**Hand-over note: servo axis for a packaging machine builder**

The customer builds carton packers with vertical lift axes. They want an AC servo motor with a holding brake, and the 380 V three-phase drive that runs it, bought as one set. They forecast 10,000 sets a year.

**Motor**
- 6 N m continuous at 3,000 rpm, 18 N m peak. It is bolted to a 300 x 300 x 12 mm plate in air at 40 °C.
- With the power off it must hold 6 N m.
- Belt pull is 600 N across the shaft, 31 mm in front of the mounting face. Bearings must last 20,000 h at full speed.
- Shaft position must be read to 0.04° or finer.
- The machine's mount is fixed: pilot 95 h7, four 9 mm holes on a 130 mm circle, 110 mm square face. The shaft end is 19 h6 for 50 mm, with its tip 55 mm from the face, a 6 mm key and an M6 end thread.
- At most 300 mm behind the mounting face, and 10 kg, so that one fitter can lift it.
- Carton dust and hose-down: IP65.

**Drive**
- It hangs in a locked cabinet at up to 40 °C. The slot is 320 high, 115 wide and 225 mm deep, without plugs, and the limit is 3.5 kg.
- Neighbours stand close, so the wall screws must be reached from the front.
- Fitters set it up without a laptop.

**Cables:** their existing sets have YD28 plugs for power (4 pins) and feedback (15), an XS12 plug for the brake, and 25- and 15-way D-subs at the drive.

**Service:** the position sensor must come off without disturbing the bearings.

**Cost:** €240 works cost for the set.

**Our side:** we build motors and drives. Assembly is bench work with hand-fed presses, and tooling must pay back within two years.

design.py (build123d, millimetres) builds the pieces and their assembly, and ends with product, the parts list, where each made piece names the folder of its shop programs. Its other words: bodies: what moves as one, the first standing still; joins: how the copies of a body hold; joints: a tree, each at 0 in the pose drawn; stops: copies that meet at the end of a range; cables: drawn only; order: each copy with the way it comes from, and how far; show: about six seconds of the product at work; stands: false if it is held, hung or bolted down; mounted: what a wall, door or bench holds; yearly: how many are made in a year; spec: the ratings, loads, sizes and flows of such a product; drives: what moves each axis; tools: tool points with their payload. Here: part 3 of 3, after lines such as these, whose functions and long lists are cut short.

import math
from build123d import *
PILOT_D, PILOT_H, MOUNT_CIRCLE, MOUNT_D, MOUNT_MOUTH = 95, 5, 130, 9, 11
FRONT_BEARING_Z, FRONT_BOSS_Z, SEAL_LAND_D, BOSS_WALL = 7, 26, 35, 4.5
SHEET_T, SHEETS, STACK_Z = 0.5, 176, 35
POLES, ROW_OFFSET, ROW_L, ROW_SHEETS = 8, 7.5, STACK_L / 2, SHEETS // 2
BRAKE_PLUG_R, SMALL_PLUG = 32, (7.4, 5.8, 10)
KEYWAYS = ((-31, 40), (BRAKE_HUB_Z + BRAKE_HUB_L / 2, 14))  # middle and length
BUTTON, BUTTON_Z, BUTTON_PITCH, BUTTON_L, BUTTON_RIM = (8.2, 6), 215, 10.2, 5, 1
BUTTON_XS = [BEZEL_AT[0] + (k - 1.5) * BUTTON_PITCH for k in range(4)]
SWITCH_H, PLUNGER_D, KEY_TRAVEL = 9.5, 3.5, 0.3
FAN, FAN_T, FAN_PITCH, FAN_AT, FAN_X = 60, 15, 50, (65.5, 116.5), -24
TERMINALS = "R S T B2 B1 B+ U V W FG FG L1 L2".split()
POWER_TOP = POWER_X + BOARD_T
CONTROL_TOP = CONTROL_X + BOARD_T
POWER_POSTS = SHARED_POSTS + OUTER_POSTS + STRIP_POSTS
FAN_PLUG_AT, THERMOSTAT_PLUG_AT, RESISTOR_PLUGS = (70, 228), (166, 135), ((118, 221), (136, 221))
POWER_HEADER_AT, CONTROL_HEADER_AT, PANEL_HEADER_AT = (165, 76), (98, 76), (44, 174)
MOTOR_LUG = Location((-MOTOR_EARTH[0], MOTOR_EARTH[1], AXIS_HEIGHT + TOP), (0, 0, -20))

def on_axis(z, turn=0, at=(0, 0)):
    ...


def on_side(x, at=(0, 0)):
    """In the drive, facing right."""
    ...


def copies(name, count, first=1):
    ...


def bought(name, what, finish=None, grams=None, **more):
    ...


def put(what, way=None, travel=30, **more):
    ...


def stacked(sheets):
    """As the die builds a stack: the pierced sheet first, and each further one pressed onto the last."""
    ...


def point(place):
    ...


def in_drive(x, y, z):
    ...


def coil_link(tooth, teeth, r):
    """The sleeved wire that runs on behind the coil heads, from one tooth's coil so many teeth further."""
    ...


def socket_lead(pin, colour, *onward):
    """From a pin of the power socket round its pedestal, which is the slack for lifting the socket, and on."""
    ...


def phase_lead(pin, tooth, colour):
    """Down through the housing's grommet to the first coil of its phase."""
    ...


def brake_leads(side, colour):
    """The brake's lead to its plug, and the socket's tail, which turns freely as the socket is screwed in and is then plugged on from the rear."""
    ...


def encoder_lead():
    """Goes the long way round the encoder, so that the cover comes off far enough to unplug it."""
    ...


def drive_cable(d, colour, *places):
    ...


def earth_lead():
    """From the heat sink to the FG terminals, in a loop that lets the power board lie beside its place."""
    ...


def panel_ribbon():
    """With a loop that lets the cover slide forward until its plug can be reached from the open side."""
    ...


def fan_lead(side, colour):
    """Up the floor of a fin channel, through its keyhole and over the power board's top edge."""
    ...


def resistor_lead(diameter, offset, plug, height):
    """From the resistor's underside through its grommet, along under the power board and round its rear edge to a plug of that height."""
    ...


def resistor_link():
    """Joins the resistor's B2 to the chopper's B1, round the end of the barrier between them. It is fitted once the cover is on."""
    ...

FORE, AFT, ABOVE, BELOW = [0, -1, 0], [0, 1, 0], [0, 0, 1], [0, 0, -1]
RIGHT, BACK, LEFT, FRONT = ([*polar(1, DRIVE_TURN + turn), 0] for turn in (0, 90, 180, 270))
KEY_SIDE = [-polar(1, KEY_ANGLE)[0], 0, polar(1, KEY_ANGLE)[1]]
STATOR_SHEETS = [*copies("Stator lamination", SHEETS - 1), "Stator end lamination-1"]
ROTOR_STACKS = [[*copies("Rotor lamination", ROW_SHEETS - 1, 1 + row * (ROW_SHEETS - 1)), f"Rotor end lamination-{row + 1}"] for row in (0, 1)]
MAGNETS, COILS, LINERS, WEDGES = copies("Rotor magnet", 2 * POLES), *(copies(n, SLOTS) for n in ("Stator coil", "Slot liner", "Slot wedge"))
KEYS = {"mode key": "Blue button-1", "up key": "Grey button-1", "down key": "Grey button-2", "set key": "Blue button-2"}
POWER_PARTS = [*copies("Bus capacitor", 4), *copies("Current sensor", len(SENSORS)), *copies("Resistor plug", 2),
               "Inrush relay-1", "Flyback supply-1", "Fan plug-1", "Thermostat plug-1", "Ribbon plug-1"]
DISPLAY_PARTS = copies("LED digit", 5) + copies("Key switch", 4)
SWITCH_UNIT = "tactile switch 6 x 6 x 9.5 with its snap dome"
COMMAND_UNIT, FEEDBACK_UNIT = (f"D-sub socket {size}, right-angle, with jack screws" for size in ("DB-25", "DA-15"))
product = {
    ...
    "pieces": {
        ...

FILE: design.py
        **bought("Command port", COMMAND_UNIT, "black plastic", 9), **bought("Command port shell", COMMAND_UNIT, "nickel", 6),
        **bought("Feedback port", FEEDBACK_UNIT, "black plastic", 6), **bought("Feedback port shell", FEEDBACK_UNIT, "nickel", 5),
        **bought("LED digit", "seven-segment LED digit HDSP-7503, red, 7.6 mm", "#701820 plastic", 0.7),
        **bought("Key switch", SWITCH_UNIT, "black plastic", 0.25), **bought("Key plunger", SWITCH_UNIT, "black plastic", 0.1),
    },
    "bodies": {
        "frame": ["Front flange-1", "Heat sink-1"],
        "rotor": ["Shaft-1", *ROTOR_STACKS[0], *ROTOR_STACKS[1], *MAGNETS, *copies("Rotor sleeve", 2), *copies("Balance ring", 2), "Shaft key-1", "Brake key-1",
                  "Front bearing inner-1", "Rear bearing inner-1", "Shaft circlip-1", "Hub circlip-1", "Brake disc-1", "Brake hub-1",
                  "Encoder hub-1", "Hub screw-1"],
        "impeller": ["Fan impeller-1"],
        **{key: [button, f"Key plunger-{k}"] for k, (key, button) in enumerate(KEYS.items(), 1)},
    },
    "joins": [
        # The sheets leave the die as stacks, interlocked by their pegs, and are dipped in varnish. The rotor's two are pressed onto the shaft's knurl;
        # the stator's is shrunk into the housing, wet with a heat-conducting epoxy for 180 C, which alone bears 18 N m at 0.013 MPa
        *[[a, b, "glue"] for stack in (STATOR_SHEETS, *ROTOR_STACKS) for a, b in zip(stack, stack[1:])],
        *[[STATOR_SHEETS[end], "Stator housing-1", "press"] for end in (0, -1)], [STATOR_SHEETS[SHEETS // 2], "Stator housing-1", "glue"],
        *[[stack[end], "Shaft-1", "press"] for stack in ROTOR_STACKS for end in (0, -1)],
        *[[piece, "Shaft-1", "press"] for piece in (*copies("Balance ring", 2), "Front bearing inner-1", "Rear bearing inner-1")],
        # Impregnating varnish bonds the winding and its insulation
        ["End insulator-1", STATOR_SHEETS[0], "glue"], ["End insulator-2", STATOR_SHEETS[-1], "glue"],
        *[[liner, "End insulator-1", "glue"] for liner in LINERS],
        *[[piece, coil, "glue"] for piece, coil in zip(LINERS + WEDGES, 2 * COILS)],
        *[[magnet, ROTOR_STACKS[k // POLES][ROW_SHEETS // 2], "glue"] for k, magnet in enumerate(MAGNETS)],
        *[[magnet, f"Rotor sleeve-{k // POLES + 1}", "glue"] for k, magnet in enumerate(MAGNETS)],
        ["Lead grommet-1", "Stator housing-1", "press"],
        ["Hub screw-1", "Shaft-1", "glue"], *[[screw, "Brake plate-1", "glue"] for screw in copies("Brake screw", 3)],
        *[[screw, "Rear cover-1", "glue"] for screw in copies("Encoder screw", 3)], ["Brake socket-1", "Brake housing-1", "glue"],
        ["Lip seal-1", "Front flange-1", "press"], ["Shaft key-1", "Shaft-1", "press"], ["Brake key-1", "Shaft-1", "press"],
        ["Dust cap-1", "Power socket-1", "press"], ["Dust cap-2", "Encoder socket-1", "press"],
        ["Rating label-1", "Stator housing-1", "glue"], ["Brake label-1", "Brake housing-1", "glue"], ["Brake plug-1", "Brake-1", "glue"],
        *[[piece, "Cover-1", "glue"] for piece in ("Bezel-1", "Window-1", "Model label-1")],
        ["Insulating sheet-1", "Heat sink-1", "glue"], ["Lead bush-1", "Heat sink-1", "press"], ["Lead grommet-2", "Heat sink-1", "press"],
        ["Terminal cover-1", "Cover-1", "press"],
        *[[terminal, "Barrier strip-1", "press"] for terminal in copies("Terminal", len(TERMINALS))],
        *[[f"{port} shell-1", f"{port}-1", "press"] for port in ("Command port", "Feedback port")],  # riveted as sold
        *[[piece, "Power board-1", "solder"] for piece in (*POWER_PARTS, "Power module-1", *copies("Terminal", len(TERMINALS)))],
        *[[piece, "Control board-1", "solder"] for piece in ("Command port-1", "Feedback port-1", "Ribbon plug-2", "Panel plug-1")],
        *[[piece, "Display board-1", "solder"] for piece in (*DISPLAY_PARTS, "Panel plug-2")],
        *[[button, f"Key plunger-{k}", "press"] for k, button in enumerate(KEYS.values(), 1)],
    ],
    "joints": [
        {"name": "shaft", "type": "hinge", "on": "frame", "moves": "rotor", "at": point(on_axis(FRONT_BEARING_Z)), "axis": FORE},
        {"name": "fan", "type": "hinge", "on": "frame", "moves": "impeller", "at": list(on_side(FAN_X + FAN_T / 2, FAN_AT).position), "axis": LEFT},
        *[{"name": key, "type": "slide", "on": "frame", "moves": key, "at": in_drive(x, BUTTON_L, BUTTON_Z), "axis": BACK, "range": [0, KEY_TRAVEL]}
          for key, x in zip(KEYS, BUTTON_XS)],
    ],
    "stops": [{"joint": key, "at": at, "between": [f"Key plunger-{k}", f"Key switch-{k}"]} for k, key in enumerate(KEYS, 1) for at in (0, KEY_TRAVEL)],
    # 204 turns a phase on 1.0 mWb a pole give 1.5 N m/A: 6 N m at 4 A and 18 N m at 12 A; 272 V between lines at 3000 rpm
    "drives": [
        {"joint": "shaft", "by": ["Stator coil-1", "Rotor magnet-1"], "rated": 6, "peak": 18, "speed": 18000, "brake": True},
        {"joint": "fan", "by": ["Fan-1", "Fan impeller-1"], "rated": 0.001, "peak": 0.002, "speed": 27000},
    ],
    "tools": [{"on": "Shaft-1", "at": point(on_axis(KEYWAYS[0][0])), "payload_kg": 60}],
    # Rails
    #   Mains       3 x 380 V, 4 A: cabinet's fuses and contactor to terminals R S T; earth on FG
    #   Bus         540 V, 4 A (12 A peak): the module's rectifier, through the inrush resistor and its relay; the gates
    #               are cut while the relay is off, so its contact switches no load
    #   24 V        0.4 A: flyback supply on L1 L2, fused; fan, relay, gate supplies and the 5 V converter
    #   15 V        5 x 68 mA: isolated converters for the three upper gate drivers, the lower ones, and the chopper's with the sensing
    #   5 V, 3.3 V  1 A and 0.2 A: converter on the power board, regulator on the control board; logic, sensors, encoder and display
    #   Brake       24 V, 0.7 A: the cabinet's supply, through a relay that output 3 of CN2 (50 mA) works
    # Loads and sensors
    #   Motor       module (25 A), terminals U V W FG, power socket, three phase leads and an earth lead
    #   Brake       brake socket, brake plug, two leads
    #   Encoder     line receivers behind CN3, encoder socket, one 15-core lead
    #   Resistor    two blades, on B+ and B2. A wire links B2 to the chopper (7 A) on B1; it comes off if a larger resistor is wired from B+ to B1
    #   Fan         24 V at the fan plug, two leads
    #   Currents    Hall sensors in U, V, W and the bus trip the gates and the chopper; U and V are measured, 20-way ribbon
    #   Bus voltage linear optocoupler, to 800 V, 20-way ribbon
    #   Heat        the module's thermistor through an optocoupler, in series with the resistor's thermostat; output 2 drops the contactor
    #   Screens     the shells of CN2 and CN3 are earthed through the front spacers and the heat sink
    #   Display and keys: 10-way ribbon
    #   Stop        the machine's stop button opens the enable input of CN2, which cuts the gate signals, and the contactor
    "cables": [
        phase_lead(2, 2, "red plastic"), phase_lead(1, 3, "blue plastic"), phase_lead(0, 4, "black plastic"),
        *[coil_link(2 + phase + 3 * k, 3, 35 + 3 * phase) for phase in range(3) for k in range(3)],
        coil_link(11, 1, 32.5), coil_link(12, 1, 32.5),  # star point
        socket_lead(3, "green plastic", point(MOTOR_LUG * Pos(11, 0, 1.7))),
        *brake_leads(-1, "red plastic"), *brake_leads(1, "black plastic"), encoder_lead(),
        fan_lead(-1, "red plastic"), fan_lead(1, "black plastic"), earth_lead(), panel_ribbon(), resistor_link(),
        *[resistor_lead(2.4, (side * 2, 2), plug, 20) for side, plug in zip((-1, 1), RESISTOR_PLUGS)],
        *[resistor_lead(1.4, (a, -2), (THERMOSTAT_PLUG_AT[0] + a, THERMOSTAT_PLUG_AT[1]), SMALL_PLUG[2]) for a in (-1.25, 1.25)],
        drive_cable(1, "grey plastic", (POWER_TOP + 12, *POWER_HEADER_AT), (CONTROL_TOP + 10, POWER_HEADER_AT[0] - 12, POWER_HEADER_AT[1]),
                    (CONTROL_TOP + 17, CONTROL_HEADER_AT[0] + 9, CONTROL_HEADER_AT[1]), (CONTROL_TOP + 12, *CONTROL_HEADER_AT)),
    ],
    "order": [
        *[{"group": core, "steps": [*stacked(ROTOR_STACKS[row]), put(copies("Rotor magnet", POLES, 1 + row * POLES), AFT, 50), put(f"Rotor sleeve-{row + 1}", AFT, 50)]}
          for row, core in enumerate(("front core", "rear core"))],
        # The motor is built on its shaft: the nest backs it for every press fit, so that no press force passes through a bearing's balls
        put("Shaft-1"), put("Balance ring-1", AFT, 220), put("@front core", AFT, 220), put("@rear core", AFT, 175), put("Balance ring-2", AFT, 130),
        put("Brake key-1", KEY_SIDE),
        {"group": "front end", "steps": [
            put("Front flange-1"), put(["Front bearing outer-1", "Front bearing inner-1"], AFT), put("Bore circlip-1", AFT), put("Housing O-ring-1", AFT)]},
        # The shaft stands on its rear bearing's shoulder, and a tube presses on the front bearing's inner ring through the seal's empty bore
        put("@front end", FORE, 90),
        {"group": "stack", "steps": [
            *stacked(STATOR_SHEETS), put("End insulator-1", FORE), put("End insulator-2", AFT),
            put(LINERS, AFT, 105), put(COILS, in_place="wound"), put(WEDGES, AFT, 110)]},
        {"group": "stator", "steps": [
            put("Stator housing-1"), put("@stack", FORE, 240), put("Lead grommet-1", ABOVE)]},
        put("@stator", AFT, 240), put(copies("Flange screw", 4), FORE),
        {"group": "partition", "steps": [put("Brake plate-1"), put("Housing O-ring-2", FORE), put("Housing O-ring-3", AFT)]},
        put("@partition", AFT, 100), put("Brake hub-1", AFT, 70), put("Hub circlip-1", AFT, 55),
        put(["Brake-1", "Brake disc-1"], AFT, 90), put(copies("Brake screw", 3), AFT, 95),
        # The shaft stands on its front end, with the flange clear of the nest, and a tube presses on the rear bearing's inner ring
        put(["Rear bearing outer-1", "Rear bearing inner-1"], AFT, 40), put("Shaft circlip-1", FORE, 70), put("Lip seal-1", FORE, 70),
        put("Brake housing-1", AFT, 90),
        put("Socket seal-1", ABOVE), put("Brake socket-1", ABOVE), put("Brake plug-1", AFT, 55),
        {"group": "rear end", "steps": [put("Rear cover-1"), put("Housing O-ring-4", FORE), put("Cover O-ring-1", AFT), put("Wave washer-1", FORE)]},
        put("@rear end", AFT, 45), put(copies("Tie screw", 4), AFT, 110),
        # Phasing: direct current from U to V holds the rotor; the hub is turned to its index and screwed tight, then the body is trimmed in its slots
        put(["Encoder-1", "Encoder hub-1"], AFT), put("Hub screw-1", AFT), put(copies("Encoder screw", 3), AFT, 40),
        put("Encoder cover-1", AFT, 40), put(copies("Encoder cover screw", 4), AFT, 50),
        put("Earth lug-1", ABOVE), put("Lock washer-1", ABOVE), put("Earth screw-1", ABOVE),
        put(["Gasket-1", "Gasket-3"], ABOVE), put("Pedestal-1", ABOVE), put("Gasket-2", ABOVE),
        put(["Power socket-1", "Encoder socket-1"], ABOVE), put(copies("Sealing washer", 8), ABOVE, 45),
        put(copies("Pedestal screw", 4) + copies("Socket screw", 4), ABOVE, 55),
        put(copies("Dust cap", 2), ABOVE, 45), put(["Rating label-1", "Brake label-1"], ABOVE, 50), put("Shaft key-1", KEY_SIDE, 80),
        {"group": "power stage", "steps": [
            put("Power board-1"), put(POWER_PARTS, RIGHT), put("Power module-1", LEFT), put(["Barrier strip-1", *copies("Terminal", len(TERMINALS))], RIGHT, 50)]},
        {"group": "controller", "steps": [
            put("Control board-1"), put(["Command port-1", "Command port shell-1"], RIGHT), put(["Feedback port-1", "Feedback port shell-1"], RIGHT),
            put(["Ribbon plug-2", "Panel plug-1"], RIGHT)]},
        {"group": "display", "steps": [
            put("Display board-1"), put(DISPLAY_PARTS + copies("Key plunger", 4), FRONT), put("Panel plug-2", BACK), put([*KEYS.values()], FRONT)]},
        {"group": "front", "steps": [
            put("Cover-1"), put(["Window-1", "Model label-1"], FRONT), put("Bezel-1", FRONT),
            put("@display", BACK, 190), put(copies("Display screw", 4), BACK, 190)]},
        {"group": "drive", "steps": [
            put("Heat sink-1"), put(copies("Mounting tab", 2), BACK), put(copies("Tab screw", 4), BACK), put(["Lead bush-1", "Lead grommet-2"], RIGHT, 70),
            put(["Fan-1", "Fan impeller-1"], LEFT), put("Fan guard-1", LEFT), put(copies("Fan washer", 4), LEFT), put(copies("Fan screw", 4), LEFT, 50),
            put("Braking resistor-1", LEFT, 45), put(copies("Resistor screw", 2), LEFT, 50),
            put("Insulating sheet-1", RIGHT, 60), put("Earth lug-2", RIGHT, 60), put("Lock washer-2", RIGHT, 60), put("Earth screw-2", RIGHT, 65),
            put(copies("Low spacer", len(POWER_POSTS)), RIGHT, 65),
            put("@power stage", RIGHT, 60), put(copies("Module screw", 2), RIGHT, 65),
            put(copies("Board screw", 4) + copies("Strip screw", 2), RIGHT, 50), put(copies("High spacer", 4), RIGHT, 50),
            put("@controller", RIGHT), put(copies("Board screw", 4, 5), RIGHT), put("@front", FRONT, 200),
            put(copies("Top washer", 2), ABOVE), put(copies("Top screw", 2), ABOVE), put(copies("Bottom screw", 2), BELOW),
            put("Terminal cover-1", FRONT)]},
        put("@drive", ABOVE, 160),
    ],
    "show": [
        {"move": {"set key": KEY_TRAVEL, "fan": 180}, "seconds": 0.25}, {"move": {"set key": 0, "fan": 360}, "seconds": 0.25},
        {"move": {"shaft": 90, "fan": 900}, "seconds": 0.75}, {"move": {"shaft": 180, "fan": 1440}, "seconds": 0.75},
        {"move": {"shaft": 1260, "fan": 3240}, "seconds": 2.5, "steady": True}, {"move": {"shaft": 720, "fan": 4320}, "seconds": 1.5},
    ],
    # The motor is bolted on by its flange; the drive is set down on two screws by its lower tab, and all four wall screws are tightened from the front
    "stands": False, "mounted": ["Front flange-1", "Mounting tab-1", "Mounting tab-2"],
    "spec": {
        "grams": 12000,  # an estimate: 9 kg for the motor with its brake, 3 kg for the drive
        "volts": 380, "watts": 1900,
        "mates": [["Front flange-1", f"PCD {MOUNT_CIRCLE}"], ["Shaft-1", "M6"]],
        "loads": [{"joint": "shaft", "newton_metres": 18}, {"on": "Shaft-1", "newtons": 600, "way": BELOW, "at": point(on_axis(KEYWAYS[0][0]))}],
    },
}
